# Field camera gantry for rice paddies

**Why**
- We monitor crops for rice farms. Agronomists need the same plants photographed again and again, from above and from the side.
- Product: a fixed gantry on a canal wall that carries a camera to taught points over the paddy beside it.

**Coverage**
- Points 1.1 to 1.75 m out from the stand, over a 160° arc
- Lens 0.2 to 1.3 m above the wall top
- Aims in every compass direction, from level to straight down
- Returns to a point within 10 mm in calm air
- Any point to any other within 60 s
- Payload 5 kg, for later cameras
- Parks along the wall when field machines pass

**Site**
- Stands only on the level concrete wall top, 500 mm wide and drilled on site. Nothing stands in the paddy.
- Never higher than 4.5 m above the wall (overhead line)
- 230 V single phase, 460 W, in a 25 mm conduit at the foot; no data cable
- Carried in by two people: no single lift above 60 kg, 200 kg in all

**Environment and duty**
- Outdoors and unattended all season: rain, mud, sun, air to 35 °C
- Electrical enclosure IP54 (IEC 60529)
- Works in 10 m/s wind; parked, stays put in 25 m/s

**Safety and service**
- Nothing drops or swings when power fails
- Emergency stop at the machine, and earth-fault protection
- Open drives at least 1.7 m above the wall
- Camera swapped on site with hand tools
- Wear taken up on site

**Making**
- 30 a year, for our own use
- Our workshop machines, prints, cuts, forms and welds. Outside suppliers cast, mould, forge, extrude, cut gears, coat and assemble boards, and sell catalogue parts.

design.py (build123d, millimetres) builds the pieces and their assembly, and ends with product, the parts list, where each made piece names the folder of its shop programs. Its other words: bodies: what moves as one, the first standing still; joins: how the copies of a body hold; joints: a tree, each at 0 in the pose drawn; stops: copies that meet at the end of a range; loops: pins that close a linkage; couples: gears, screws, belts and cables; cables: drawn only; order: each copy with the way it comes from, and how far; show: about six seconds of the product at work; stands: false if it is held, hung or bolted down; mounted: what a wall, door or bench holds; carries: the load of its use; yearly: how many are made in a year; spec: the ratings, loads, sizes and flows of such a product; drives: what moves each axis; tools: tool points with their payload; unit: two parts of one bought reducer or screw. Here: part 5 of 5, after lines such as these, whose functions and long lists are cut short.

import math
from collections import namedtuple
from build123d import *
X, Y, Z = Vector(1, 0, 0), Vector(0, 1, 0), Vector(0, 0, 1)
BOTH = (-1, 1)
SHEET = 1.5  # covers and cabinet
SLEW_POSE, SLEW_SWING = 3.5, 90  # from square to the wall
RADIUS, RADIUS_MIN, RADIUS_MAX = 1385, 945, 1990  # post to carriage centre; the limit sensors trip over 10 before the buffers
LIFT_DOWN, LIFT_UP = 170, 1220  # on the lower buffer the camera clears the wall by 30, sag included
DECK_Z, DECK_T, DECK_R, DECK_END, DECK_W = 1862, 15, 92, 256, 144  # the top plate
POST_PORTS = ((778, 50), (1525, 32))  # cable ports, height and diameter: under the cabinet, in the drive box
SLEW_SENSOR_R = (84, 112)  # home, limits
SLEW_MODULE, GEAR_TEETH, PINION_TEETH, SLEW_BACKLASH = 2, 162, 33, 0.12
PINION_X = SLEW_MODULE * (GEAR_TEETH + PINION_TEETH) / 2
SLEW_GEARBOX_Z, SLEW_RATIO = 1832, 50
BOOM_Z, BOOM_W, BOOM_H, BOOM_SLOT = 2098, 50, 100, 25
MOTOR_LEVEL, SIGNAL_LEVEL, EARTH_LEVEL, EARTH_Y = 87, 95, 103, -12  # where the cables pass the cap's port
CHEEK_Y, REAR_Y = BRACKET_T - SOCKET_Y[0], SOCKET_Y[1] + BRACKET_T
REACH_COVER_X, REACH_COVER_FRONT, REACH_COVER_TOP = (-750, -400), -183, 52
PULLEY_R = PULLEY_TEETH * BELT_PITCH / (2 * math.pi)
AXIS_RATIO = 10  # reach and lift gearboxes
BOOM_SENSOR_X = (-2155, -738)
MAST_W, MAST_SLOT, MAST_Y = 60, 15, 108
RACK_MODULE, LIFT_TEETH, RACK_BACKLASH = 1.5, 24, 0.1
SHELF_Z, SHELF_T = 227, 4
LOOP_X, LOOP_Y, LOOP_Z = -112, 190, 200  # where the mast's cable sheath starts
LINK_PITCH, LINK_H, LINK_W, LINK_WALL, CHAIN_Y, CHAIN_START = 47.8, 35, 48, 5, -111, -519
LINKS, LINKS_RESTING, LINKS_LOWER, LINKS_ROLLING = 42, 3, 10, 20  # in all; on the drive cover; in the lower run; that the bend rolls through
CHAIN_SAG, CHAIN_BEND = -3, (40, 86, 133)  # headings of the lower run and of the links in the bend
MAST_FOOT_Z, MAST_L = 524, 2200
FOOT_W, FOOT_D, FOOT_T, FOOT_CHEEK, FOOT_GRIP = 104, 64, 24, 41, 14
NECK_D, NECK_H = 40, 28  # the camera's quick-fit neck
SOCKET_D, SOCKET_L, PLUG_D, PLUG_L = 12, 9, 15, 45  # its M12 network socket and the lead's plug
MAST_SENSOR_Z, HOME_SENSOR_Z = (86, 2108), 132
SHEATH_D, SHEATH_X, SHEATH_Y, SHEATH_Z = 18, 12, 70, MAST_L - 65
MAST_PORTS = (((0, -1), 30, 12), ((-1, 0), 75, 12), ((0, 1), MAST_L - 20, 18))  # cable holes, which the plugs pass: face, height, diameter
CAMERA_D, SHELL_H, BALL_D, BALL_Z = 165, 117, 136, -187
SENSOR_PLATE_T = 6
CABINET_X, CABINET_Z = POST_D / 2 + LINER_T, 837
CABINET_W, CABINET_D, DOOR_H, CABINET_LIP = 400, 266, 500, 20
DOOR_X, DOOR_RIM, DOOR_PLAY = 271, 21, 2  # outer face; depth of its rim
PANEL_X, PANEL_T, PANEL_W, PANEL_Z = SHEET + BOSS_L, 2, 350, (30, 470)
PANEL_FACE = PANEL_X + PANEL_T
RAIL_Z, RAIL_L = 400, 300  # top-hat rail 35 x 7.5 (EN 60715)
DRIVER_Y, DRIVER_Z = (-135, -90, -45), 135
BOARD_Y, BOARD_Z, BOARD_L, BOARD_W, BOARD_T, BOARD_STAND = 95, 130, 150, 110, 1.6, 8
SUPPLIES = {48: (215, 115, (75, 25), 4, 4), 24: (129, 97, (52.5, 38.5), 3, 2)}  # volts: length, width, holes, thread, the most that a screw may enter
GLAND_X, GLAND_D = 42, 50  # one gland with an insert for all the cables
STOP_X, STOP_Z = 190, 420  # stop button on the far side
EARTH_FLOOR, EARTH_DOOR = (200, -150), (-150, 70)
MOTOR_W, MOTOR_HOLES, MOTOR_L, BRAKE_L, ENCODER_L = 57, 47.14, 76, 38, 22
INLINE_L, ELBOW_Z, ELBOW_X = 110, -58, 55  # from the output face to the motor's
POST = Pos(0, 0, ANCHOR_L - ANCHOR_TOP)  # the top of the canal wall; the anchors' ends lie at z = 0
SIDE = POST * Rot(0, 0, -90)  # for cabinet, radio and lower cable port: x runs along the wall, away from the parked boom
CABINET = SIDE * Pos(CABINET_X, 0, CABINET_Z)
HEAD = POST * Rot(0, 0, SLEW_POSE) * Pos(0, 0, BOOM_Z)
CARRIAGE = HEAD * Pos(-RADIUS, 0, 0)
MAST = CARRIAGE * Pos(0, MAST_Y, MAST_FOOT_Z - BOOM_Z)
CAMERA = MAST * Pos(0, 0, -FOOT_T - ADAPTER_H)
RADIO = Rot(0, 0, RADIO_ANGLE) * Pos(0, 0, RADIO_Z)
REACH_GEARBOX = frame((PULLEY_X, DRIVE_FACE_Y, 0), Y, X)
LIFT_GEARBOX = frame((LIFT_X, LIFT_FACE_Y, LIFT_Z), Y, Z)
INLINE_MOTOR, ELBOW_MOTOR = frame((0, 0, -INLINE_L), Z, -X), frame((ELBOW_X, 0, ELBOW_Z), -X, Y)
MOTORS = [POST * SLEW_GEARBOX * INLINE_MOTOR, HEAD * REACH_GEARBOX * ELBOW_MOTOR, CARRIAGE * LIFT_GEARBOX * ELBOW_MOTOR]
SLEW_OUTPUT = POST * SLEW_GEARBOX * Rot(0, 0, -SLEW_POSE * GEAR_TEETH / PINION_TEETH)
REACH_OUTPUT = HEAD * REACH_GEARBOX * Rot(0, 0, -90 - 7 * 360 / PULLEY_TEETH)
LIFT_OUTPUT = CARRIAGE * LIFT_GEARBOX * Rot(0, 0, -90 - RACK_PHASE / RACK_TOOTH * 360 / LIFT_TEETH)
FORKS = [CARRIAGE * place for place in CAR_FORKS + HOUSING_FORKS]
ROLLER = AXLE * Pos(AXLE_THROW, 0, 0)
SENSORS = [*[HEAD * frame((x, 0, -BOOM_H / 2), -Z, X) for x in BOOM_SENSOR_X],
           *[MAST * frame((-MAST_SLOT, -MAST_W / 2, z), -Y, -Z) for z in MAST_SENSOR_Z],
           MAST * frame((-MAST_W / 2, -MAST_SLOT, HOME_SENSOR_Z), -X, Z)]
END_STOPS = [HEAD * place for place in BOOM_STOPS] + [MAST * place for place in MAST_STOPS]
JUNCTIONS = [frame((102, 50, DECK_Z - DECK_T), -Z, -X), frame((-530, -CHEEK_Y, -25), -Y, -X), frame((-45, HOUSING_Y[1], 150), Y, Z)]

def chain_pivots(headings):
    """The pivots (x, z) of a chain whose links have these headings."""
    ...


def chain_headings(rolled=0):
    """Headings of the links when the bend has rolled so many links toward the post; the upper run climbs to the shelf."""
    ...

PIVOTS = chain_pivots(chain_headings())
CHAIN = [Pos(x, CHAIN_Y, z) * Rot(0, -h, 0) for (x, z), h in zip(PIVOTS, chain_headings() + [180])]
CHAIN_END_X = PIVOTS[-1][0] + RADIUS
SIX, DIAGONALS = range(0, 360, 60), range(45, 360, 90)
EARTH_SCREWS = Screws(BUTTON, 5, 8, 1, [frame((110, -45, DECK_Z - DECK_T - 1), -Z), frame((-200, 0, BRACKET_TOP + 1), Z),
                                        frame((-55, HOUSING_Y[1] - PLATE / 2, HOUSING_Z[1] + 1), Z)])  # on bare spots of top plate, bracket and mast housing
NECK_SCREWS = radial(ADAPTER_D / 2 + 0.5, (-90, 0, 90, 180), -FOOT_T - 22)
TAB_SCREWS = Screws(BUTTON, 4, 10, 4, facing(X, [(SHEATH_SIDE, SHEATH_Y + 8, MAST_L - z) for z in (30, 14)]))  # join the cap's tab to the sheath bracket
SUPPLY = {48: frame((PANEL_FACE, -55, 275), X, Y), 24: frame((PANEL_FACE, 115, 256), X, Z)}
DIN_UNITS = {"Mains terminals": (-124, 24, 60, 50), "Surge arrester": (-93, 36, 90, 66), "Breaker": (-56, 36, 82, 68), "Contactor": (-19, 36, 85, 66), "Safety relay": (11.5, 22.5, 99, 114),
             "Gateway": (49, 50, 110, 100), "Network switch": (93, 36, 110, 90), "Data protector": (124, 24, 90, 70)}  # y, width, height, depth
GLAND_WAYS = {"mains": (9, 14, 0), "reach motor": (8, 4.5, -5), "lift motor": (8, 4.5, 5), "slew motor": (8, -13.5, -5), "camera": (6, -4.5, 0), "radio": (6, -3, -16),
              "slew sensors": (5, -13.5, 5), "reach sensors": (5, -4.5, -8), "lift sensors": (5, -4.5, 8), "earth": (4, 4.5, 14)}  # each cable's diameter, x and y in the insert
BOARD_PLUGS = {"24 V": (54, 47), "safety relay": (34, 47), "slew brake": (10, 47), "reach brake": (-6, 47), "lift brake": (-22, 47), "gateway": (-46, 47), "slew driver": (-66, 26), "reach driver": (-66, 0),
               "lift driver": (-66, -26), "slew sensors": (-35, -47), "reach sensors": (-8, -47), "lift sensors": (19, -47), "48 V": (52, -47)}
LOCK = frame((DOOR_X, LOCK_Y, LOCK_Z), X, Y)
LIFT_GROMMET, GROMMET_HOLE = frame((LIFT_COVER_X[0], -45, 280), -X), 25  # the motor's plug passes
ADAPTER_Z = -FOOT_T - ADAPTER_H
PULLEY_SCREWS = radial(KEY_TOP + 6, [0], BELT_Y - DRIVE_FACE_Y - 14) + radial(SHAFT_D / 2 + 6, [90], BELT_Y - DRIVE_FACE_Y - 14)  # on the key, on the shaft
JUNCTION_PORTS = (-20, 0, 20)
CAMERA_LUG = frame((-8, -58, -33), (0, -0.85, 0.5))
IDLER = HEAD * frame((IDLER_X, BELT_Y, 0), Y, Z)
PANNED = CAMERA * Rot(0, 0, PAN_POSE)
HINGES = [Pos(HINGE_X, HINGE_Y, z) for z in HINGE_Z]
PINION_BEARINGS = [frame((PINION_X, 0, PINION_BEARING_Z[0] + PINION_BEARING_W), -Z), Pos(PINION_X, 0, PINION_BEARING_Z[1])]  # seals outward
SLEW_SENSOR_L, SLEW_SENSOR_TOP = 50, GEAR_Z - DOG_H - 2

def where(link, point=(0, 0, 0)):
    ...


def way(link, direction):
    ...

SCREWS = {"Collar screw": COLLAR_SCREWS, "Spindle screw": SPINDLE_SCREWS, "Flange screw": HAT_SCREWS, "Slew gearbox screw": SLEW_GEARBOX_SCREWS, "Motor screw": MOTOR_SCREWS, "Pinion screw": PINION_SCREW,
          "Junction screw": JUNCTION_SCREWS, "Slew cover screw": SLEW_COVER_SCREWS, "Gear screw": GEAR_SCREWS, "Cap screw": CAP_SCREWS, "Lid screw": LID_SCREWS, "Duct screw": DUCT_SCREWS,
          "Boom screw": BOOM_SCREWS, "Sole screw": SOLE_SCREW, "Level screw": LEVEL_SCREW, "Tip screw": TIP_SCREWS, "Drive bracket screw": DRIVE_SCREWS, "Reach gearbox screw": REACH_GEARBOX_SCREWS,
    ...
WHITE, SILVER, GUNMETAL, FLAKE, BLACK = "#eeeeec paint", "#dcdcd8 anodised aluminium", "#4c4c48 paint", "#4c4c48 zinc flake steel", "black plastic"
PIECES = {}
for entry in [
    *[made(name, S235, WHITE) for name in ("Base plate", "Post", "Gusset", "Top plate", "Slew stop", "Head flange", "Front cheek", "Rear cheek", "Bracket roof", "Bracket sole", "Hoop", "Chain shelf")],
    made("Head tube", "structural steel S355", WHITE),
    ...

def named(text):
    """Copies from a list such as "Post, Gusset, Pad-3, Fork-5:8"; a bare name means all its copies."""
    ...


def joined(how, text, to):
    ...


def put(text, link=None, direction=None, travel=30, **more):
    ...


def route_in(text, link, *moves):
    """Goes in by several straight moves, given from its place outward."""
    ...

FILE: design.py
def screw_in(text, link, travel=None):
    """One step for each direction in which these screws are driven."""
    steps = {}
    for copy in named(text):
        name, _, k = copy.rpartition("-")
        screws = SCREWS[name]
        steps.setdefault((tuple(round(v, 5) for v in way(link * screws.seats[int(k) - 1], Z)), screws.length), []).append(copy)
    return [{"put": names, "from": list(direction), "travel": travel or length + 2} for (direction, length), names in steps.items()]


def group(name, *steps):
    return {"group": name, "steps": [s for step in steps for s in (step if isinstance(step, list) else [step])]}


def gearmotor(name, k, gearbox):
    motor = ", ".join(f"{part}-{k + 1}" for part in ("Braked motor stator", "Braked motor rotor", "Motor brake", "Braked motor encoder"))
    return group(name, put(gearbox), put(motor, MOTORS[k], -Z, 30), screw_in(f"Motor screw-{4 * k + 1}:{4 * k + 4}", POST), screw_in(f"Collar screw-{k + 1}", POST, 40))


def roller_unit(k):
    fork = FORKS[k - 1]
    return group(f"roller {k}", put(f"Fork-{k}"), put(f"Roller-{k}, Roller bearing-{k}", fork, Z, 40), put(f"Roller axle-{k}", fork, -Y, 70), put(f"Axle nut-{k}", fork, Y, 12))


def roller_plate(name, plate, first, screws):
    return group(name, put(plate), [put(f"@roller {k}", FORKS[k - 1], Z, 20) for k in (first, first + 1)], screw_in(screws, CARRIAGE))


def sensor_steps(k):
    pair = f"{2 * k - 1}:{2 * k}"
    return [put(f"Sensor plate-{k}", SENSORS[k - 1], Z, 10), *screw_in(f"Sensor plate screw-{pair}", POST), put(f"Reach sensor-{k}" if k < 3 else f"Lift sensor-{k - 2}", SENSORS[k - 1], Z, 10), *screw_in(f"Sensor screw-{pair}", POST)]


def end_stop_unit(k):
    place = END_STOPS[k - 1]
    return group(f"end stop {k}", put(f"Boom stop-{k}" if k < 3 else f"Mast stop-{k - 2}"), put(f"Shear pin-{k}", place, -Z, 12), put(f"Buffer stud-{k}, Buffer-{k}", place, X, 20))


def end_stop_steps(k):
    return [put(f"@end stop {k}", END_STOPS[k - 1], Z, 10), *screw_in(f"{'Boom' if k < 3 else 'Mast'} stop screw-{'1:2' if k % 2 else '3:4'}", POST)]


ROLLING = range(LINKS_RESTING + 1, LINKS_RESTING + LINKS_ROLLING + 1)
LINK_BODY = lambda k: "head" if k < ROLLING[0] else f"chain {min(k, ROLLING[-1])}"

BODIES = {
    "post": named("Base plate"),
    "head": named("Head tube, Head flange, Front cheek, Rear cheek, Bracket roof, Bracket sole, Bearing cup, Lip seal, V ring, Slew gear, Gear screw, Dog, Funnel, Head cap, Port seal, Cap screw, Head lid, Lid seal, Lid screw, Duct, Duct hood, "
                  "Grease nipple-2, Earth screw-2, Earth washer-2, Chain box, Duct screw, Boom, Nut bar, Boom screw, Sole screw, Sole nut, Level screw, Level nut, Boom cap, Tip screw, Drive bracket, Drive bracket screw, "
                  "Reach gearbox screw, Axis gearbox-1, Braked motor stator-2, Motor brake-2, Braked motor encoder-2, "
                  "Motor screw-5:8, Belt, Idler plate, Idler screw, Idler nut, Idler spacer, Idler bearing, Idler bolt, Jack block, Jack screw, Jack nut, Tension screw, Tension nut, Reach cover, "
                  "Reach cover floor, Cover tab screw, Cover floor screw, Reach grommet, Clinch nut, Chain foot, Chain end pin-1, Chain end pin-3, Chain foot screw, Junction box-2, Junction screw-3:4, Sensor plate-1:2, Sensor plate screw-1:4, "
                  "Sensor plate nut-1:4, Reach sensor-1:2, Sensor screw-1:4, Boom stop, Boom stop screw, Boom stop nut, Shear pin-1:2, Buffer stud-1:2, Buffer-1:2"),
    "carriage": named("Carriage back, Carriage front, Carriage roof, Roof screw, Inner end, Outer end, End screw, Fork, Roller axle, Axle nut, Roller bearing, Carriage fork screw, Housing fork screw, Pad, Pad screw, "
                      "Pad shim, Short pad, Short pad screw, Front pad, Front pad screw, Belt angle, Angle screw, Belt clamp, Clamp screw, Flag, Short flag, Upper flag, Lower flag, Reach flag screw, Lift flag screw, Housing front, Housing back, Housing side, "
                      "Housing screw, Dowel, Joint screw, Lift plate, Lift plate screw, Lift gearbox screw, Axis gearbox-2, Braked motor stator-3, Motor brake-3, Braked motor encoder-3, Motor screw-9:12, Earth screw-3, Earth washer-3, Lift cover, "
                      "Lift cover back, Chain shelf, Lift cover screw, Lift grommet, Loop bracket, Loop screw, Sheath gland-1, Sheath gland nut-1, Junction box-3, Junction screw-5:6, Chain head, Chain end pin-2, Chain end pin-4, Chain head screw"),
    "mast": named("Mast, Lead bush, Mast bush, Rack, Rack pin, Rack screw, Rack nut, Mast foot, Foot cheek, Cheek screw, Foot screw, Foot nut, Safety wire screw, Camera adapter, Adapter screw, Neck screw, Mast cap, Mast cap screw, Sheath bracket, Sheath screw, Sheath nut, "
                  "Tab screw, Tab nut, Sheath gland-2, Sheath gland nut-2, Camera shell, Camera plug, Sensor plate-3:5, Sensor plate screw-5:10, Sensor plate nut-5:10, Lift sensor-1:3, Sensor screw-5:10, "
                  "Mast stop, Mast stop screw, Mast stop nut, Shear pin-3:4, Buffer stud-3:4, Buffer-3:4"),
    "camera yoke": named("Camera yoke"), "camera ball": named("Camera ball, Camera window"),
    "slew pinion": named("Slew pinion, Slew gearbox output, Pinion bearing inner, Pinion washer, Pinion screw"), "slew rotor": named("Braked motor rotor-1, Slew gearbox input, Collar screw-1"),
    "reach pulley": named("Pulley, Axis gearbox output-1, Pulley screw"), "reach rotor": named("Braked motor rotor-2, Axis gearbox input-1, Collar screw-2"), "idler": named("Idler pulley"),
    "lift pinion": named("Lift pinion, Axis gearbox output-2, Key screw"), "lift rotor": named("Braked motor rotor-3, Axis gearbox input-2, Collar screw-3"),
    "door": named("Door, Door stiffener, Door gasket, Hinge socket, Lock gasket, Lock barrel, Lock barrel nut, Earth stud-2, Stud washer-2, Earth nut-2"), "lock": named("Lock cam"),
    **{f"roller {k}": [f"Roller-{k}"] for k in range(1, 9)},
}
for k in range(1, LINKS + 1):
    BODIES.setdefault(LINK_BODY(k), []).extend([f"Chain link-{k}"] + [f"Chain pin-{k - 1}", f"Chain pin-{k + LINKS - 2}"] * (k > 1))


def hinge(name, parent, place, child=None, axis=Z, **more):
    return {"name": name, "type": "hinge", "on": parent, "moves": child or name, "at": where(place), "axis": way(place, axis), **more}


def chain_bends(rolled):
    headings = [0] + chain_headings(rolled)
    return {k: headings[k] - headings[k - 1] for k in ROLLING}


def reach_out(links, seconds):
    steps = []
    for rolled in links:
        bends = {f"chain {k}": round(bend - chain_bends(0)[k], 3) for k, bend in chain_bends(rolled).items() if k not in (ROLLING[0], ROLLING[-1])}
        steps.append({"move": {"reach": round(PIVOTS[-1][0] - chain_pivots(chain_headings(rolled))[-1][0], 2), **bends}, "seconds": seconds, "steady": True})
    return steps


REACH_RANGE = [RADIUS_MIN - RADIUS, RADIUS_MAX - RADIUS]

JOINTS = [
    hinge("slew", "post", HEAD, "head", range=[-SLEW_SWING - SLEW_POSE, SLEW_SWING - SLEW_POSE]),
    {"name": "reach", "type": "slide", "on": "head", "moves": "carriage", "at": where(CARRIAGE), "axis": way(HEAD, -X), "range": REACH_RANGE},
    {"name": "lift", "type": "slide", "on": "carriage", "moves": "mast", "at": where(CARRIAGE, (0, MAST_Y, 0)), "axis": [0, 0, 1], "range": [-LIFT_DOWN, LIFT_UP]},
    hinge("pan", "mast", PANNED * Pos(0, 0, -SHELL_H), "camera yoke", range=[-180, 180]),
    hinge("tilt", "camera yoke", PANNED * Pos(0, 0, BALL_Z), "camera ball", X, range=[-15, 90]),
    hinge("slew pinion", "post", SLEW_OUTPUT), hinge("slew rotor", "post", MOTORS[0]),
    hinge("reach pulley", "head", REACH_OUTPUT), hinge("reach rotor", "head", MOTORS[1]), hinge("idler", "head", IDLER),
    hinge("lift pinion", "carriage", LIFT_OUTPUT), hinge("lift rotor", "carriage", MOTORS[2]),
    *[hinge(f"roller {k + 1}", "carriage", fork * ROLLER) for k, fork in enumerate(FORKS)],
    hinge("door", "post", CABINET * HINGES[0], axis=-Z, range=[0, 192], holds_by="hand"),
    hinge("lock", "door", CABINET * LOCK, range=[0, 90], holds_by=["Lock cam-1", "Lock barrel-1"]),
    *[hinge(f"chain {k}", LINK_BODY(k - 1), HEAD * CHAIN[k - 1], axis=-Y, range=[round(-6 - bend, 1), round(50 - bend, 1)], limp=True) for k, bend in chain_bends(0).items()],
]

ORDER = [
    group("post", put("Base plate"), put("Post", POST, Z), [put(f"Gusset-{k + 1}", Rot(0, 0, a), X) for k, a in enumerate(DIAGONALS)], put("Top plate", POST, Z), put("Slew stop", POST, Z)),
    group("head weldment", put("Head tube"), put("Head flange", HEAD, -Z, 60), put("Front cheek", HEAD, -X), put("Bracket roof", HEAD, -X), put("Bracket sole", HEAD, -X), put("Rear cheek", HEAD, Y)),
    group("head", put("@head weldment"), put("Slew gear", HEAD, -Z, 50), screw_in("Gear screw", HEAD), put("Dog", HEAD, -Z, 12), put("Bearing cup-1, Bearing cone-1", HEAD, -Z, 50), put("Lip seal", HEAD, -Z, 20), put("V ring", HEAD, -Z, 25),
          put("Grease nipple-2", HEAD, Y, 10)),
    group("drive flange", put("Drive flange"), [put(f"Pinion bearing outer-{k + 1}, Pinion bearing inner-{k + 1}", place, Z, 20) for k, place in enumerate(PINION_BEARINGS)], put("Grease nipple-1", POST, -Y, 20)),
    gearmotor("slew drive", 0, "Slew gearbox, Slew gearbox output, Slew gearbox input"),
    gearmotor("reach gearmotor", 1, "Axis gearbox-1, Axis gearbox output-1, Axis gearbox input-1"),
    gearmotor("lift gearmotor", 2, "Axis gearbox-2, Axis gearbox output-2, Axis gearbox input-2"),
    group("reach drive", put("Drive bracket"), put("@reach gearmotor", HEAD, -Y, 45), screw_in("Reach gearbox screw", HEAD), put("Pulley", HEAD, Y, 35),
          [put(f"Pulley screw-{k + 1}", REACH_OUTPUT * place, Z, 45) for k, place in enumerate(PULLEY_SCREWS)]),
    group("lift drive", put("Lift plate"), put("@lift gearmotor", HEAD, -Y, 45), screw_in("Lift gearbox screw", CARRIAGE), put("Lift pinion", HEAD, Y, 35), put("Key screw", LIFT_OUTPUT, X, 12)),
    *[roller_unit(k) for k in range(1, 9)], *[end_stop_unit(k) for k in range(1, 5)],
    roller_plate("carriage floor", "Carriage roof-1", 1, "Carriage fork screw-1:8"), roller_plate("carriage top", "Carriage roof-2", 3, "Carriage fork screw-9:16"),
    roller_plate("outer side", "Housing side-1", 5, "Housing fork screw-1:8"), roller_plate("inner side", "Housing side-2", 7, "Housing fork screw-9:16"),
    group("carriage front", put("Carriage front"), put("Pad shim-1:4", HEAD, Y), put("Pad-1:4", HEAD, Y), screw_in("Pad screw-1:8", CARRIAGE), put("Belt angle", HEAD, -Y), screw_in("Angle screw", CARRIAGE)),
    group("carriage back", put("Carriage back"), put("Short pad", HEAD, -Y), screw_in("Short pad screw", CARRIAGE)),
    group("housing back", put("Housing back"), put("Pad shim-5:6", HEAD, -Y), put("Pad-5:6", HEAD, -Y), screw_in("Pad screw-9:12", CARRIAGE), put("Junction box-3", HEAD, Y), screw_in("Junction screw-5:6", CARRIAGE),
          put("Loop bracket", HEAD, Y), screw_in("Loop screw", CARRIAGE), put("Sheath gland-1", HEAD, -Z, 12), put("Sheath gland nut-1", HEAD, Z, 12), put("Earth washer-3", HEAD, Z, 5), screw_in("Earth screw-3", CARRIAGE)),
    group("carriage", put("Housing front"), put("Front pad", HEAD, Y), screw_in("Front pad screw", CARRIAGE), put("@outer side", HEAD, -X, 70), put("@inner side", HEAD, X, 70), put("@housing back", HEAD, Y),
          screw_in("Housing screw", CARRIAGE), put("@carriage back", HEAD, -Y), put("Dowel", HEAD, -Y, 22), screw_in("Joint screw", CARRIAGE), put("@carriage floor", HEAD, -Y, 100), put("@carriage top", HEAD, -Y, 100),
          put("@carriage front", HEAD, -Y), screw_in("Roof screw", CARRIAGE), put("Inner end", HEAD, X), put("Outer end", HEAD, -X), screw_in("End screw", CARRIAGE),
          put("Flag", HEAD, X), put("Short flag", HEAD, -X), screw_in("Reach flag screw", CARRIAGE)),
    group("mast", put("Mast"), put("Rack nut, Sheath nut, Sensor plate nut-7:8, Mast stop nut-1:2", MAST, Z, 1700), put("Foot nut, Sensor plate nut-5:6, Sensor plate nut-9:10, Mast stop nut-3:4", MAST, -Z, 200),
          put("Rack pin", MAST, -Y), put("Rack", MAST, -Y), screw_in("Rack screw", MAST), sensor_steps(4), end_stop_steps(3), put("Sheath bracket", MAST, Y), screw_in("Sheath screw", MAST),
          put("Sheath gland-2", MAST, -Z, 12), put("Sheath gland nut-2", MAST, Z, 12), put("Mast bush", MAST, Y, 15), put("Mast cap", MAST, Z), screw_in("Mast cap screw, Tab screw", MAST), put("Tab nut", MAST, -X, 8)),
    group("loaded carriage", put("@carriage"), put("@mast", MAST, Z, 1850), put("@lift drive", HEAD, -Y, 50), screw_in("Lift plate screw", CARRIAGE, 150)),
    group("foot", put("Mast foot"), put("Camera adapter", MAST, -Z), screw_in("Adapter screw, Safety wire screw", MAST),
          [put(f"Foot cheek-{k + 1}", MAST, s * X) for k, s in enumerate(BOTH)], screw_in("Cheek screw", MAST)),
    group("camera", put("Camera shell, Camera yoke, Camera ball, Camera window"), put("Camera plug", MAST, Z, 12)),
    group("jack", put("Tension screw"), put("Tension nut", HEAD, -X), put("Jack block", HEAD, -X)),
    group("slew cover", put("Slew cover"), put("Slew cover back", POST, Y)),
    group("reach cover", put("Reach cover"), put("Reach cover floor", HEAD, -Z), put("Clinch nut", HEAD, -Z, 5), put("Reach grommet", HEAD, Z, 8)),
    group("lift cover", put("Lift cover"), put("Lift cover back", HEAD, Y, 130), put("Chain shelf", HEAD, -Y, 80), put("Lift grommet", HEAD, -X, 8)),
    group("chain", put("Chain foot"), [put(f"Chain link-{k + 1}", HEAD * place, (1, 0, -0.5 * (k >= LINKS_LOWER) * (k <= LINKS_LOWER + len(CHAIN_BEND))), 40) for k, place in enumerate(CHAIN[:-1])],
          put("Chain head", HEAD, -X, 40), put(f"Chain pin-1:{LINKS - 1}, Chain end pin-1:2", HEAD, -Y, 8), put(f"Chain pin-{LINKS}:{2 * LINKS - 2}, Chain end pin-3:4", HEAD, Y, 8)),
    group("level screw", put("Level screw"), put("Level nut", HEAD, -Z)),
    group("cap", put("Head cap"), put("Port seal", HEAD, -X, 15)),
    group("lid", put("Head lid"), put("Lid seal", HEAD, -Z, 8)),
    group("duct", put("Duct"), put("Chain box", HEAD, -X), put("Duct hood", HEAD, Z, 90)),
    group("door", put("Door"), put("Door stiffener", CABINET, -X), put("Hinge socket", CABINET, -X), put("Earth stud-2", CABINET, -X, 20), put("Stud washer-2", CABINET, -X, 20), put("Earth nut-2", CABINET, -X, 20), put("Door gasket", CABINET, -X),
          put("Lock gasket", CABINET, X, 10), put("Lock barrel", CABINET, X, 20), put("Lock barrel nut", CABINET, -X, 20), put("Lock cam", CABINET, -X, 30)),
    group("panel", put("Mounting panel"), put("Panel clinch nut", CABINET, -X, 5), put("Board standoff", CABINET, -X, 12), put("Motor supply, Logic supply, Stepper driver, DIN rail", CABINET, X), put("Controller board", CABINET, X),
          put(", ".join(DIN_UNITS), CABINET, X), screw_in("Motor supply screw, Logic supply screw, Driver screw, Board screw, Rail screw", CABINET)),
    *[group(f"back bar {k}", put(f"Back bar-{k}"), put(f"Hoop bolt-{2 * k - 1}:{2 * k}", CABINET, X, 102)) for k in (1, 2)],
    group("cabinet", put("Cabinet shell"), put("Cabinet floor", CABINET, -Z), put("Cabinet header", CABINET, X), put("Cabinet roof", CABINET, Z), put("Hinge pin", CABINET, -Y), put("Panel standoff", CABINET, X, 20),
          put("Earth stud-1", POST, Z, 20), put("Stud washer-1", POST, Z, 20), put("Earth nut-1", POST, Z, 20), put("Gland gasket", POST, -Z, 10), put("Gland", POST, -Z, 12), put("Gland nut", POST, Z, 12),
          put("Drain plug", POST, -Z, 8), put("@back bar 1", CABINET, X, 102), put("@back bar 2", CABINET, X, 102),
          put("@panel", CABINET, X, 270), screw_in("Panel screw", CABINET), put("Stop gasket", CABINET, Y, 10), put("Stop body, Stop button", CABINET, Y, 20), put("Stop contacts", CABINET, -Y, 20)),

    put("@post"), put("Anchor stud", POST, Z, 125), put("Anchor washer", POST, Z, 40), put("Anchor nut", POST, Z, 40), put("Lower bush", CABINET, X, 15), put("Upper bush", POST, X, 15),
    put("Spindle", POST, Z), *screw_in("Spindle screw", POST), put("@drive flange", POST, Z, 40),
    put("@slew drive", POST, -Z, 80), *screw_in("Slew gearbox screw", POST), put("Slew sensor", POST, -Z, 30), put("Sensor nut", POST, -Z, 30), put("Junction box-1", POST, -Z), *screw_in("Junction screw-1:2", POST),
    put("Earth washer-1", POST, -Z, 5), *screw_in("Earth screw-1", POST),
    put("@head", POST, Z, 280), put("Bearing cup-2, Bearing cone-2", POST, Z, 70), put("Tab washer", POST, Z, 50), put("Lock nut", POST, Z, 50),
    # The flange screws are tightened with the pinion in mesh, over a feeler
    put("Slew pinion", POST, Z, 95), put("Pinion washer", POST, Z, 10), *screw_in("Pinion screw", POST), *screw_in("Flange screw", POST, 70), put("@slew cover", POST, X, 270), *screw_in("Slew cover screw", POST),
    # Nut bars and nuts slide along the open slots; the boom is levelled before the cheek's screws are tightened
    put("Boom", HEAD, -X, 600), put("Nut bar", HEAD, -X, 2230), put("Sole nut", HEAD, -X, 1720), put("@level screw", HEAD, Z), *screw_in("Sole screw, Boom screw", HEAD),
    put("Sensor plate nut-3:4, Boom stop nut-1:2", HEAD, -X, 1600), put("Idler nut, Jack nut, Sensor plate nut-1:2, Boom stop nut-3:4", HEAD, -X, 200),
    put("Earth washer-2", HEAD, Z, 5), *screw_in("Earth screw-2", HEAD), *sensor_steps(2), *end_stop_steps(1), put("Junction box-2", HEAD, -Y), *screw_in("Junction screw-3:4", HEAD),
    put("@loaded carriage", HEAD, -X, 1150), *sensor_steps(1), *end_stop_steps(2), put("Boom cap", HEAD, -X), *screw_in("Tip screw", HEAD),
    put("@reach drive", HEAD, -Y), *screw_in("Drive bracket screw", HEAD), put("Idler plate", HEAD, -Y), *screw_in("Idler screw", HEAD), put("Idler spacer", HEAD, -Y),
    put("Idler pulley, Idler bearing", HEAD, -Y), *screw_in("Idler bolt", HEAD), put("@jack", HEAD, -Y), *screw_in("Jack screw", HEAD),
    put("Belt", in_place="threaded"), put("Belt clamp", HEAD, Z, 15), *screw_in("Clamp screw", CARRIAGE), put("@reach cover", HEAD, -Y, 160), *screw_in("Cover tab screw, Cover floor screw", HEAD),
    put("Upper flag", HEAD, Z), put("Lower flag", HEAD, -Z), *screw_in("Lift flag screw", CARRIAGE),
    put("@lift cover", HEAD, Z, 330), *screw_in("Lift cover screw", CARRIAGE), *sensor_steps(3), *sensor_steps(5), *end_stop_steps(4), put("Lead bush-1", MAST, -Y, 15), put("Lead bush-2", MAST, -X, 15), put("@foot", MAST, -Z, 50),
    *screw_in("Foot screw", MAST),
    put("@camera", MAST, -Z, 80), *[put(f"Neck screw-{k + 1}", MAST * place, Z, 18) for k, place in enumerate(NECK_SCREWS)],
    put("@chain", HEAD, -Y, 80), *screw_in("Chain foot screw", HEAD), *screw_in("Chain head screw", CARRIAGE),
    put("Funnel", HEAD, Z, 40), put("@cap", HEAD, Z), *screw_in("Cap screw", HEAD), put("@lid", HEAD, Z), *screw_in("Lid screw", HEAD), route_in("@duct", HEAD, (0, 0, 66), (-25, 0, 0), (0, 180, 0)), *screw_in("Duct screw", HEAD),
    put("Liner", in_place="wound"), put("@cabinet", CABINET, X, 110), put("Hoop", CABINET, -X, 120), put("Hoop nut", CABINET, -X, 70),
    put("@door", POST, Z, 22, turn={"at": where(CABINET * HINGES[0]), "axis": [0, 0, -1], "angle": 100}), put("Radio", SIDE * RADIO, X), put("Radio tie", in_place="tied"),
]

# Electrics
#   230 V, 10 A:  conduit, up the post, mains terminals, surge arrester, breaker (the isolator, 30 mA), 24 V supply, and through the contactor the 48 V supply.
#   Earth:        mains terminals to the rail, the arrester, both supplies and the floor stud; from there to the door stud and to the post's top plate; on to the head, past the bearings;
#                 by the chain to the carriage, and by the sheath to the mast's cap. Each wire ends in a ring terminal under its nut or washer, on a bare spot; the terminals are left undrawn
#   48 V, 7.3 A:  three drivers of 6 A peak. Each feeds its 4 A motor by one 8 mm hybrid cable (phases 0.75 mm2, encoder, brake pair).
#   24 V, 4.5 A:  controller board (fuse 2 A) with safety relay, contactor and brakes; gateway; network switch; 65 W in all. The switch powers camera and radio through the data protector.
#   Board:        step, direction and ready of each driver, and one enable for all; a brake output of 0.25 A for each axis; a 48 V sense; the safety relay's start pulse; a serial line to the gateway;
#                 one 5 mm trunk to each axis's junction box: slew home and limit, both reach limits, lift home and both limits (PNP, normally closed).
#   Brakes:       a gate opens a brake only while the controller asks, the 48 V stands above 40 V and that axis's driver says ready. A dead or unplugged driver says nothing, and its brake closes.
#   Stop button:  its two contacts are the safety relay's channels. The relay carries the 24 V for the contactor's coil and, by a second contact, for all three brakes.
#                 It stays off when the button is released, until it gets a whole start pulse through the contactor's mirror contact.
#   Homing:       the controller counts the lift's steps between the limit sensors on the aluminium mast, and so scales out the swelling of the nylon rack.
#   Wind:         it works up to 12 m/s, as the farm's weather station reports it; above that it parks with the carriage drawn in. There the slew brake holds to 29 m/s,
#                 and then slips at 100 N m on a gearbox rated for 110, as far as the slew stop.
#   Heat:         at most 60 W stays in the closed cabinet; its 0.85 m2 of sheet pass that with a rise of 13 K.
#   Harness:      every lead is made up with its plugs, and laid into the split glands, slit bushes, snap-open chain and wrap-around sheath; the plugs pass the funnel one at a time.
#                 The slew's cables hang from the cap's port seal, and twist over the 1.3 m down to the post's lower port.

FRAMES = {"post": POST, "head": HEAD, "carriage": CARRIAGE, "mast": MAST, "door": CABINET}


def bent(body, d, *corners, link=None, radius=None):
    """Points of a cable that runs straight from corner to corner, and round each at a little over three diameters."""
    link, corners = link or FRAMES[body], [Vector(corner) for corner in corners]
    ways = [(b - a).normalized() for a, b in zip(corners, corners[1:])]
    points = [(corners[0], ways[0])]
    for corner, before, after in zip(corners[1:], ways, ways[1:]):
        r, half = radius or 3.2 * d, math.radians(before.get_angle(after)) / 2
        crown = corner + (after - before).normalized() * r * (1 / math.cos(half) - 1)
        points += [(corner - before * r * math.tan(half), before), *[(crown, (before + after).normalized())] * (half > 0.5), (corner + after * r * math.tan(half), after)]
    return [[body, where(link, tuple(p)), way(link, tuple(t))] for p, t in points + [(corners[-1], ways[-1])]]


def cable(d, *runs, finish="black rubber"):
    return {"d": d, "finish": finish, "through": [point for run in runs for point in run]}


def terminal(unit, side, y=0):
    """A wire's way out of a unit on the rail, upward (1) or downward (-1), in the cabinet's frame."""
    middle, _, height, _ = DIN_UNITS[unit]
    return [(PANEL_FACE + 20, middle + y, RAIL_Z + side * (height / 2 + out)) for out in (0, 18)]


def port(unit, z, y=0):
    middle, _, _, depth = DIN_UNITS[unit]
    return PANEL_FACE + depth, middle + y, RAIL_Z + z


def supply_screw(volts, across):
    return tuple(where(SUPPLY[volts], (SUPPLIES[volts][0] / 2 - 8, across, 17)))


def driver_plug(k, z):
    return PANEL_FACE + 86, DRIVER_Y[k] - 7, DRIVER_Z + z


def board_plug(name):
    return PANEL_X + BOARD_STAND + BOARD_T + 9, BOARD_Y + BOARD_PLUGS[name][0], BOARD_Z + BOARD_PLUGS[name][1]


def lifted(end, x):
    """From a terminal, or from its way out, forward to the plane x."""
    corners = end if isinstance(end, list) else [end]
    return [*corners, (x, *corners[-1][1:])]


def wire(a, b, x, finish, d=2.6):
    return cable(d, bent("post", d, *lifted(a, x), *lifted(b, x)[::-1], link=CABINET), finish=finish)


def into_cabinet(name, *corners):
    """Up through the gland and on to a terminal."""
    d, x, y = GLAND_WAYS[name]
    return bent("post", d, (GLAND_X + x, y, -12), (GLAND_X + x, y, corners[0]), *corners[1:], link=CABINET)


def out_of_post(name, x, z):
    """From x and z in the post, through the lower port, to the gland."""
    d, gx, y = GLAND_WAYS[name]
    level = POST_PORTS[0][0] - 3 - gx
    return bent("post", d, (x, y, z), (x, y, level), (CABINET_X + GLAND_X + gx, y, level), (CABINET_X + GLAND_X + gx, y, CABINET_Z - 18), link=SIDE)


def down_the_spindle(name, *corners):
    """From the duct, by the cap's port, the spindle and the post."""
    d, gx, y = GLAND_WAYS[name]
    x, level = (-6, MOTOR_LEVEL) if gx > 0 else (5, SIGNAL_LEVEL)
    return bent("head", d, *[(c[0], y, level) if len(c) == 1 else c for c in corners], (x, y, level), (x, y, 40)) + out_of_post(name, x, POST_PORTS[0][0] + 90)


def along_the_chain(y):
    """From the chain's head to its foot, through the middle of each link."""
    return [[LINK_BODY(k), where(HEAD * CHAIN[k - 1], (LINK_PITCH / 2, y, 0)), way(HEAD * CHAIN[k - 1], -X)] for k in range(LINKS, 0, -1) if k <= ROLLING[-1] or k % 4 == 2]


def from_the_carriage(name, y, turn_x, *corners):
    """The corners on the carriage, then chain, chain box, duct, spindle and post."""
    d, low, high = GLAND_WAYS[name][0], REACH_COVER_TOP + LINK_H / 2, SHELF_Z + LINK_H / 2
    head = [(*c, CHAIN_Y + y, high) if len(c) == 1 else c for c in corners]
    return bent("carriage", d, *head, (CHAIN_END_X - 20, CHAIN_Y + y, high)) + along_the_chain(y) + down_the_spindle(name, (CHAIN_START - 20, CHAIN_Y + y, low), (turn_x, CHAIN_Y + y, low), (turn_x,))


def to_driver(name, k, level):
    return into_cabinet(name, level, (145, driver_plug(k, 0)[1], level), *lifted(driver_plug(k, -30), 145)[::-1])


def to_board(name, level):
    return into_cabinet(name, level, (75, board_plug(name)[1], level), *lifted(board_plug(name), 75)[::-1])


LOOP_R, LOOP_BOTTOM = 96, 1435 - BOOM_Z  # the sheath's loop, in the carriage's frame


def sheath(dx=0, dy=0):
    """From the mast's gland to the carriage's."""
    left, right, y, bend = LOOP_X - dx, LOOP_X + 2 * LOOP_R + dx, LOOP_Y + dy, LOOP_BOTTOM - dx
    return (bent("mast", 0, (SHEATH_X + dx, SHEATH_Y + dy, SHEATH_Z + 8), (SHEATH_X + dx, SHEATH_Y + dy, SHEATH_Z - 30))
            + bent("carriage", 0, (right, y, bend + 280), (right, y, bend), (left, y, bend), (left, y, LOOP_Z + 8), radius=LOOP_R + dx - 2))


def mast_sensor(k, dx, dy, *corners):
    """A lead from a sensor on the mast, by the sheath, to the carriage's junction box."""
    x, y, z = where(JUNCTIONS[2], (JUNCTION_PORTS[k], 0, 28))
    top, left, back = LOOP_Z + 26 + 6 * k, LOOP_X - dx, LOOP_Y + dy
    return cable(3.5, bent("mast", 3.5, *corners, (SHEATH_X + dx, SHEATH_Y + dy, corners[-1][2]), (SHEATH_X + dx, SHEATH_Y + dy, SHEATH_Z + 12)), sheath(dx, dy),
                 bent("carriage", 3.5, (left, back, LOOP_Z + 12), (left, back, top), (x, y + 30 + 5 * k, top), (x, y + 30 + 5 * k, z), (x, y, z)))


LIVE, NEUTRAL, EARTH, PLUS, MINUS, GREY = "brown plastic", "blue plastic", "#8fbf2f plastic", "red plastic", "black plastic", "grey plastic"
POLES = ((-1, LIVE), (1, NEUTRAL))
TIP_X, ROOT_X = BOOM_SENSOR_X
LEAD_Y, LEAD_Z = -MAST_W / 2 - SENSOR_PLATE_T - 9, -BOOM_H / 2 - SENSOR_PLATE_T - 9  # where the block sensors' leads come out
PORT_Z = MAST_PORTS[2][1]
SLEW_PLUG_Z, UPPER_PORT_Z = SLEW_GEARBOX_Z - INLINE_L - MOTOR_L - BRAKE_L - ENCODER_L - 14, POST_PORTS[1][0]
REACH_PLUG = where(REACH_GEARBOX * ELBOW_MOTOR, (0, 0, -MOTOR_L - BRAKE_L - ENCODER_L - 14))
LIFT_PLUG = where(LIFT_GEARBOX * ELBOW_MOTOR, (0, 0, -MOTOR_L - BRAKE_L - ENCODER_L - 14))
GROMMET_Y, GROMMET_Z = where(LIFT_GROMMET)[1:]
TRUNKS = [where(place, (0, -20, 10)) for place in JUNCTIONS]
STUD_Z = SHEET + 8
POST_EARTH, HEAD_EARTH, CARRIAGE_EARTH = (seat.position for seat in EARTH_SCREWS.seats)
MAST_EARTH = TAB_SCREWS.seats[0].position - 9 * X
EARTH_LANE, SHEATH_LANE = -16.5, -5.5  # the earth wire's place in the chain and in the sheath

CABLES = [
    cable(25, bent("post", 25, (-220, 230, 13), (-220, -60, 13), (-295, -170, 13), (-285, -320, 13), (130, -262, 13))),  # the conduit goes on through the concrete to the hole under the post
    cable(9, out_of_post("mains", 0, 5), into_cabinet("mains", 38, (130, -178, 38), (130, -178, 330), (PANEL_FACE + 42, DIN_UNITS["Mains terminals"][0], 335), (PANEL_FACE + 22, DIN_UNITS["Mains terminals"][0], RAIL_Z - 30))),
    # The sheath is a wrap-around braided sleeve, through whose open weave rain runs out
    cable(SHEATH_D, sheath(), finish=BLACK),

    # Motors
    cable(8, bent("post", 8, (PINION_X, 0, SLEW_PLUG_Z), (PINION_X, 0, UPPER_PORT_Z), (24, -5, UPPER_PORT_Z), (24, -5, 1400)), out_of_post("slew motor", 24, 900), to_driver("slew motor", 0, 58)),
    cable(8, down_the_spindle("reach motor", REACH_PLUG, (-450, REACH_PLUG[1], 0), (-450, -95, 0), (-594, -62, 0), (-594, -62, MOTOR_LEVEL), (-594,)), to_driver("reach motor", 1, 44)),
    cable(8, from_the_carriage("lift motor", -10, -628, LIFT_PLUG, (*LIFT_PLUG[:2], 425), (-42, GROMMET_Y, 425), (-42, GROMMET_Y, GROMMET_Z), (-108, GROMMET_Y, GROMMET_Z), (-108,)), to_driver("lift motor", 2, 44)),

    # Sensors
    cable(5, bent("post", 5, TRUNKS[0], (TRUNKS[0][0], -15, TRUNKS[0][2]), (100, 5, UPPER_PORT_Z), (24, 5, UPPER_PORT_Z), (24, 5, 1400)), out_of_post("slew sensors", 24, 900), to_board("slew sensors", 66)),
    cable(5, down_the_spindle("reach sensors", TRUNKS[1], (*TRUNKS[1][:2], 22), (-585, -62, 22), (-585, -62, SIGNAL_LEVEL), (-585,)), to_board("reach sensors", 58)),
    cable(5, from_the_carriage("lift sensors", 0, -617, TRUNKS[2], (-142, *TRUNKS[2][1:]), (-142, TRUNKS[2][1], 245), (-100, -20, 245), (-100,)), to_board("lift sensors", 50)),
    *[cable(3.5, bent("post", 3.5, (r, 0, SLEW_SENSOR_TOP - SLEW_SENSOR_L), (r, 0, 1795), (x, y, 1795), (x, y, z)))
      for r, (x, y, z) in zip(SLEW_SENSOR_R, [where(JUNCTIONS[0], (along, 0, 28)) for along in JUNCTION_PORTS[::-2]])],
    cable(3.5, bent("head", 3.5, (TIP_X, -16, LEAD_Z), (TIP_X, -36, LEAD_Z), (TIP_X - 6, -31, -BOOM_SLOT), (TIP_X + 16, -20, -BOOM_SLOT), (-790, -20, -BOOM_SLOT), (-750, -42, -BOOM_SLOT),
                    (-690, -46, -45.5), (-630, -46, -45.5), (-550, -88, -25), (-550, -CHEEK_Y - 28, -25))),
    cable(3.5, bent("head", 3.5, (ROOT_X, -16, LEAD_Z), (ROOT_X - 25, -38, LEAD_Z), (ROOT_X - 30, -51, -45.5), (-630, -51, -45.5), (-510, -88, -40), (-510, -CHEEK_Y - 28, -25))),
    mast_sensor(0, -4.5, -3, (1, LEAD_Y, MAST_SENSOR_Z[0]), (22, LEAD_Y, MAST_SENSOR_Z[0]), (0, LEAD_Y - 4, MAST_PORTS[0][1]), (0, -6, MAST_PORTS[0][1]), (0, -6, PORT_Z + 4)),
    mast_sensor(1, -4.5, 3, (LEAD_Y, 1, HOME_SENSOR_Z), (LEAD_Y, 22, HOME_SENSOR_Z), (LEAD_Y - 4, 0, MAST_PORTS[1][1]), (-4.5, 0, MAST_PORTS[1][1]), (-4.5, 0, PORT_Z + 2), (-3.5, 40, PORT_Z + 2)),
    mast_sensor(2, 0, 5.5, (1, LEAD_Y, MAST_SENSOR_Z[1]), (14, LEAD_Y, MAST_SENSOR_Z[1]), (4, LEAD_Y + 8, MAST_L + 6), (4, SHEATH_Y + 32, MAST_L + 6), (SHEATH_X, SHEATH_Y + 32, MAST_L - 25)),

    # Camera and radio
    cable(6, bent("mast", 6, (0, 0, ADAPTER_Z + NECK_H + PLUG_L), (0, 0, 35), (2, 2, 70), (2, 2, PORT_Z - 3), (2, 36, PORT_Z - 3), (SHEATH_X + 3, SHEATH_Y, PORT_Z - 3), (SHEATH_X + 3, SHEATH_Y, SHEATH_Z + 12)), sheath(3),
          from_the_carriage("camera", 10, -607, (LOOP_X - 3, LOOP_Y, LOOP_Z + 12), (LOOP_X - 3, LOOP_Y, 252), (-106,)), into_cabinet("camera", 90, (135, 0, 200), *lifted(port("Data protector", -5, -6), 135)[::-1])),
    cable(6, bent("post", 6, where(RADIO, (96, 12, 0)), where(RADIO, (96, 12, -75)), (-50, -88, 1075), (-3, -108, 970), (8, -108, 870), (55, -45, 790), (CABINET_X + GLAND_X - 3, -16, 785), (CABINET_X + GLAND_X - 3, -16, CABINET_Z - 18), link=SIDE),
          into_cabinet("radio", 90, (125, -16, 200), *lifted(port("Data protector", -16, 6), 125)[::-1]), finish="#55585a plastic"),
    *[wire(port("Data protector", 14, 6 * s), port("Network switch", 7 * s - 7, -8 * s), 140 + 4 * s, NEUTRAL, 4) for s in BOTH],
    cable(2, bent("mast", 2, (0, -FOOT_D / 2 - 3, -FOOT_T / 2), (4, -FOOT_D / 2 - 12, -FOOT_T - 8), (18, -56, -75), where(MAST.inverse() * CAMERA * CAMERA_LUG, (0, 0, 16)), where(MAST.inverse() * CAMERA * CAMERA_LUG, (0, 0, 7))),
          finish="stainless steel"),  # safety wire

    # In the cabinet: mains and earth
    *[entry for s, colour in POLES for entry in (
        wire(terminal("Mains terminals", 1, 4 + 4 * s), terminal("Surge arrester", 1, 9 * s - 2), 64 + 3 * s, colour), wire(terminal("Surge arrester", 1, 9 * s + 2), terminal("Breaker", 1, 9 * s), 74 + 3 * s, colour),
        wire(terminal("Breaker", -1, 9 * s), terminal("Contactor", -1, 9 * s), 74 + 3 * s, colour), wire(terminal("Breaker", -1, 9 * s + 3), supply_screw(24, 23 - 5 * s), 86 + 3 * s, colour),
        wire(terminal("Contactor", 1, 9 * s), supply_screw(48, 38 - 5 * s), 158 + 3 * s, colour))],
    wire(terminal("Mains terminals", -1, 9), terminal("Surge arrester", -1), 62, EARTH),
    *[wire(terminal("Mains terminals", 1, y), end, x, EARTH) for y, end, x in ((-5, supply_screw(48, 23), 146), (-11, supply_screw(24, 8), 150))],
    cable(3.4, bent("post", 3.4, *lifted(terminal("Mains terminals", -1, -8), 70), (70, -165, 330), (150, -165, STUD_Z + 4), (EARTH_FLOOR[0] - 25, EARTH_FLOOR[1], STUD_Z + 2), (EARTH_FLOOR[0] - 3, EARTH_FLOOR[1], STUD_Z + 2), link=CABINET), finish=EARTH),
    cable(3.4, bent("post", 3.4, (EARTH_FLOOR[0], EARTH_FLOOR[1] - 3, STUD_Z + 5), (EARTH_FLOOR[0], EARTH_FLOOR[1] - 22, STUD_Z + 5), (EARTH_FLOOR[0], EARTH_FLOOR[1] - 15, 190), link=CABINET),
          bent("door", 3.4, (DOOR_X - 12, EARTH_DOOR[0], EARTH_DOOR[1] + 40), (DOOR_X - 12, EARTH_DOOR[0], EARTH_DOOR[1] + 3)), finish=EARTH),
    cable(4, bent("post", 4, POST_EARTH + 5 * X, POST_EARTH + (24, 0, -3), (128, -30, 1700), (112, 0, UPPER_PORT_Z - 9), (38, 0, UPPER_PORT_Z - 9), (36, 14, 1400)), out_of_post("earth", 36, 900),
          into_cabinet("earth", 22, (150, 14, 22), (EARTH_FLOOR[0], EARTH_FLOOR[1] + 30, STUD_Z + 5), (EARTH_FLOOR[0], EARTH_FLOOR[1] + 3, STUD_Z + 5)), finish=EARTH),
    cable(4, bent("post", 4, POST_EARTH - 5 * X, POST_EARTH + (-24, 0, -3), (86, -30, 1700), (86, 0, UPPER_PORT_Z + 9), (36, 0, UPPER_PORT_Z + 9), (30, EARTH_Y, 1680), (-2, EARTH_Y, 1790), (-2, EARTH_Y, DECK_Z)),
          bent("head", 4, (-2, EARTH_Y, 40), (-2, EARTH_Y, EARTH_LEVEL), (-78, EARTH_Y, EARTH_LEVEL), (-78, EARTH_Y, HEAD_EARTH.Z + 2), (-170, EARTH_Y, HEAD_EARTH.Z + 2), HEAD_EARTH + (4.5, -2, 1.5)), finish=EARTH),
    cable(4, bent("carriage", 4, CARRIAGE_EARTH + (-5, 0, 1.5), CARRIAGE_EARTH + (-65, 0, 3), (-120, 50, 236), *[(x, CHAIN_Y + EARTH_LANE, SHELF_Z + LINK_H / 2) for x in (-120, CHAIN_END_X - 20)]),
          along_the_chain(EARTH_LANE), bent("head", 4, *[(x, CHAIN_Y + EARTH_LANE, REACH_COVER_TOP + LINK_H / 2) for x in (CHAIN_START - 20, -635)], (-635, 20, 66), (-240, 20, 62), HEAD_EARTH + (-4.5, 2, 1.5)), finish=EARTH),
    cable(4, bent("mast", 4, MAST_EARTH, (SHEATH_X, SHEATH_Y + SHEATH_LANE, MAST_EARTH.Z), (SHEATH_X, SHEATH_Y + SHEATH_LANE, SHEATH_Z + 12)), sheath(0, SHEATH_LANE),
          bent("carriage", 4, *[(LOOP_X, LOOP_Y + SHEATH_LANE, z) for z in (LOOP_Z + 12, 245)], (CARRIAGE_EARTH.X, LOOP_Y + SHEATH_LANE, 245), CARRIAGE_EARTH + (0, 5, 1.5)), finish=EARTH),

    # 48 V, 24 V and signals
    *[wire(supply_screw(48, -18 + s * (8 + 7 * k)), driver_plug(k, 5 * s), 122 + 4 * k, colour) for k in range(3) for s, colour in ((1, PLUS), (-1, MINUS))],
    wire(supply_screw(48, -18), board_plug("48 V"), 112, GREY, 3.5),
    *[wire(supply_screw(24, -15 + 7 * s + dz), end, x + 2 * s, colour, 2) for s, colour in ((1, PLUS), (-1, MINUS))
      for dz, end, x in ((-2, Vector(board_plug("24 V")) + 2.5 * s * Y, 62), (0, terminal("Gateway", -1, 4 * s), 70), (2, terminal("Network switch", -1, 4 * s), 78)) for end in [end if isinstance(end, list) else tuple(end)]],
    *[wire(board_plug(f"{axis} driver"), driver_plug(k, 36 - 8 * k), 146 - 8 * k, GREY, 4) for k, axis in enumerate(("slew", "reach", "lift"))],
    *[wire(board_plug(f"{axis} brake"), driver_plug(k, -20), 160 - 3 * k, GREY, 3.5) for k, axis in enumerate(("slew", "reach", "lift"))],  # the brake pairs join the hybrid cables beside the drivers' plugs
    wire(board_plug("safety relay"), terminal("Safety relay", -1, 5), 96, GREY, 4), wire(terminal("Safety relay", -1, -5), terminal("Contactor", -1, 15), 104, GREY, 4),
    wire(board_plug("gateway"), port("Gateway", -14), 140, GREY, 4), wire(port("Gateway", 14), port("Network switch", 14, 8), 142, NEUTRAL, 5),
    wire([(STOP_X, CABINET_W / 2 - 47, STOP_Z), (STOP_X, CABINET_W / 2 - 70, STOP_Z), (STOP_X, CABINET_W / 2 - 70, 480)], terminal("Safety relay", 1), 168, GREY, 4),
]

product = {
    "name": "Field crop phenotyping camera gantry",
    "yearly": 30,
    "pieces": PIECES,
    "bodies": BODIES,

    "joins": [
        *joined("weld", "Base plate, Top plate, Gusset", "Post"), *joined("weld", "Gusset", "Base plate"), *joined("weld", "Slew stop", "Top plate"), *joined("weld", "Slew cover", "Slew cover back"),  # MIG fillets on plate, TIG on sheet
        *joined("weld", "Head flange, Front cheek, Rear cheek", "Head tube"), *joined("weld", "Bracket roof, Bracket sole, Head flange", "Front cheek, Rear cheek"),
        *joined("weld", "Chain box, Duct hood", "Duct"), *joined("weld", "Reach cover floor", "Reach cover"), *joined("weld", "Lift cover back, Chain shelf", "Lift cover"),
        *joined("weld", "Cabinet floor, Cabinet header, Cabinet roof, Hinge pin", "Cabinet shell"), *joined("weld", "Hinge socket, Door stiffener", "Door"),
        *joined("weld", "Hoop bolt-1:2", "Back bar-1"), *joined("weld", "Hoop bolt-3:4", "Back bar-2"),
        *joined("press", "Bearing cup, Lip seal", "Head tube"), *joined("press", "Lower bush, Upper bush", "Post"), *joined("press", "Lead bush, Mast bush", "Mast"), *joined("press", "Dowel", "Housing front, Carriage back"),
        *joined("press", "Clinch nut", "Reach cover"), *joined("press", "Board standoff, Panel clinch nut", "Mounting panel"),
        *joined("weld", "Earth stud-1", "Cabinet floor"), *joined("weld", "Earth stud-2", "Door"), *joined("weld", "Panel standoff", "Cabinet shell"),  # by stud gun, before painting
        *joined("press", "Pinion bearing outer", "Drive flange"), *joined("glue", "Pinion bearing inner", "Slew pinion"),  # with retaining compound
        *joined("press", "Rack pin", "Mast, Rack"), *[[f"Shear pin-{k + 1}", stop, "press"] for k, stop in enumerate(named("Boom stop, Mast stop"))],
        *joined("press", "Port seal", "Head cap"), *joined("glue", "Door gasket", "Door"),
        *joined("press", "V ring", "Head tube"), *joined("press", "Lid seal", "Head lid"),  # rubber rings, stretched on
        *joined("glue", "Back bar", "Cabinet shell"),  # bedded in polyurethane sealant round the bolt holes
        *joined("clamp", "Slew gearbox input", "Braked motor rotor-1"), *joined("clamp", "Axis gearbox input-1", "Braked motor rotor-2"), *joined("clamp", "Axis gearbox input-2", "Braked motor rotor-3"),
        *joined("snap", ", ".join(DIN_UNITS), "DIN rail"), *joined("clamp", "Hoop-1", "Liner-1"), *joined("clamp", "Hoop-2", "Liner-2"), *joined("clamp", "Liner", "Post"),
        *joined("tie", "Radio tie", "Radio, Post"),
    ],
    "joints": JOINTS,
    "loops": [{"between": [LINK_BODY(LINKS), "carriage"], "at": where(HEAD * CHAIN[-1]), "axis": way(HEAD, Y)}],
    "stops": [{"joint": "reach", "at": REACH_RANGE[0], "between": ["Inner end-1", "Buffer-1"]}, {"joint": "reach", "at": REACH_RANGE[1], "between": ["Outer end-1", "Buffer-2"]},
              {"joint": "lift", "at": -LIFT_DOWN, "between": ["Buffer-3", "Housing back-1"]}, {"joint": "lift", "at": LIFT_UP, "between": ["Buffer-4", "Housing back-1"]}],
    "couples": [
        {"follows": "slew pinion", "drive": "slew", "ratio": -GEAR_TEETH / PINION_TEETH, "between": ["Slew pinion-1", "Slew gear-1"]},
        {"follows": "slew rotor", "drive": "slew pinion", "ratio": SLEW_RATIO, "between": ["Slew gearbox input-1", "Slew gearbox output-1"], "unit": True},
        {"follows": "reach pulley", "drive": "reach", "ratio": -math.degrees(1 / PULLEY_R), "between": ["Pulley-1", "Belt angle-1"], "belt": "Belt-1"},
        {"follows": "idler", "drive": "reach pulley", "between": ["Idler pulley-1", "Pulley-1"], "belt": "Belt-1"},
        {"follows": "reach rotor", "drive": "reach pulley", "ratio": AXIS_RATIO, "between": ["Axis gearbox input-1", "Axis gearbox output-1"], "unit": True},
        {"follows": "lift pinion", "drive": "lift", "ratio": math.degrees(2 / (RACK_MODULE * LIFT_TEETH)), "between": ["Lift pinion-1", "Rack-1"]},
        {"follows": "lift rotor", "drive": "lift pinion", "ratio": AXIS_RATIO, "between": ["Axis gearbox input-2", "Axis gearbox output-2"], "unit": True},
        *[{"follows": f"roller {k}", "drive": "reach" if k < 5 else "lift", "between": [f"Roller-{k}", "Boom-1" if k < 5 else "Mast-1"], "friction": True} for k in range(1, 9)],
    ],
    # The slew is rated on half of its motor's holding torque, less the gearing's losses; the drivers' current limits hold reach and lift to what belt and nylon rack bear
    "drives": [{"joint": "slew", "by": ["Braked motor stator-1", "Braked motor rotor-1"], "rated": 190, "peak": 380, "speed": 6, "brake": True},
               {"joint": "reach", "by": ["Braked motor stator-2", "Braked motor rotor-2"], "rated": 260, "peak": 520, "speed": 100, "brake": True},
               {"joint": "lift", "by": ["Braked motor stator-3", "Braked motor rotor-3"], "rated": 300, "peak": 400, "speed": 75, "brake": True},
               {"joint": "pan", "by": ["Camera shell-1", "Camera yoke-1"], "rated": 0.3, "peak": 0.5, "speed": 80},
               {"joint": "tilt", "by": ["Camera yoke-1", "Camera ball-1"], "rated": 0.2, "peak": 0.3, "speed": 80}],
    "tools": [{"on": "Camera adapter-1", "at": where(CAMERA), "payload_kg": 5}],
    "carries": [{"on": ["Camera adapter-1"], "newtons": 50}],
    "cables": CABLES,
    "order": ORDER,
    "show": [{"move": {"lift": 900, "tilt": 30}, "seconds": 1.2}, {"move": {"slew": -45, "pan": 90}, "seconds": 1}, *reach_out(range(-1, -7, -1), 0.2),
             {"move": {"lift": 150, "tilt": 85}, "seconds": 1}, {"move": {"lift": 700, "pan": -60, "tilt": 45}, "seconds": 0.8}, {"move": {"slew": 40}, "seconds": 1.3},
             *reach_out(range(-5, 1), 0.2), {"move": {"slew": 0, "lift": 0, "pan": 0, "tilt": 0}, "seconds": 1.2}],
    "stands": False,
    "mounted": named("Base plate, Anchor stud"),
    # Slew gear and idler run in the open, 1.9 m and more above the wall; the breaker is locked off before anyone works there.
    "spec": {"grams": 155000, "volts": 230, "watts": 460, "ip": 54},
}
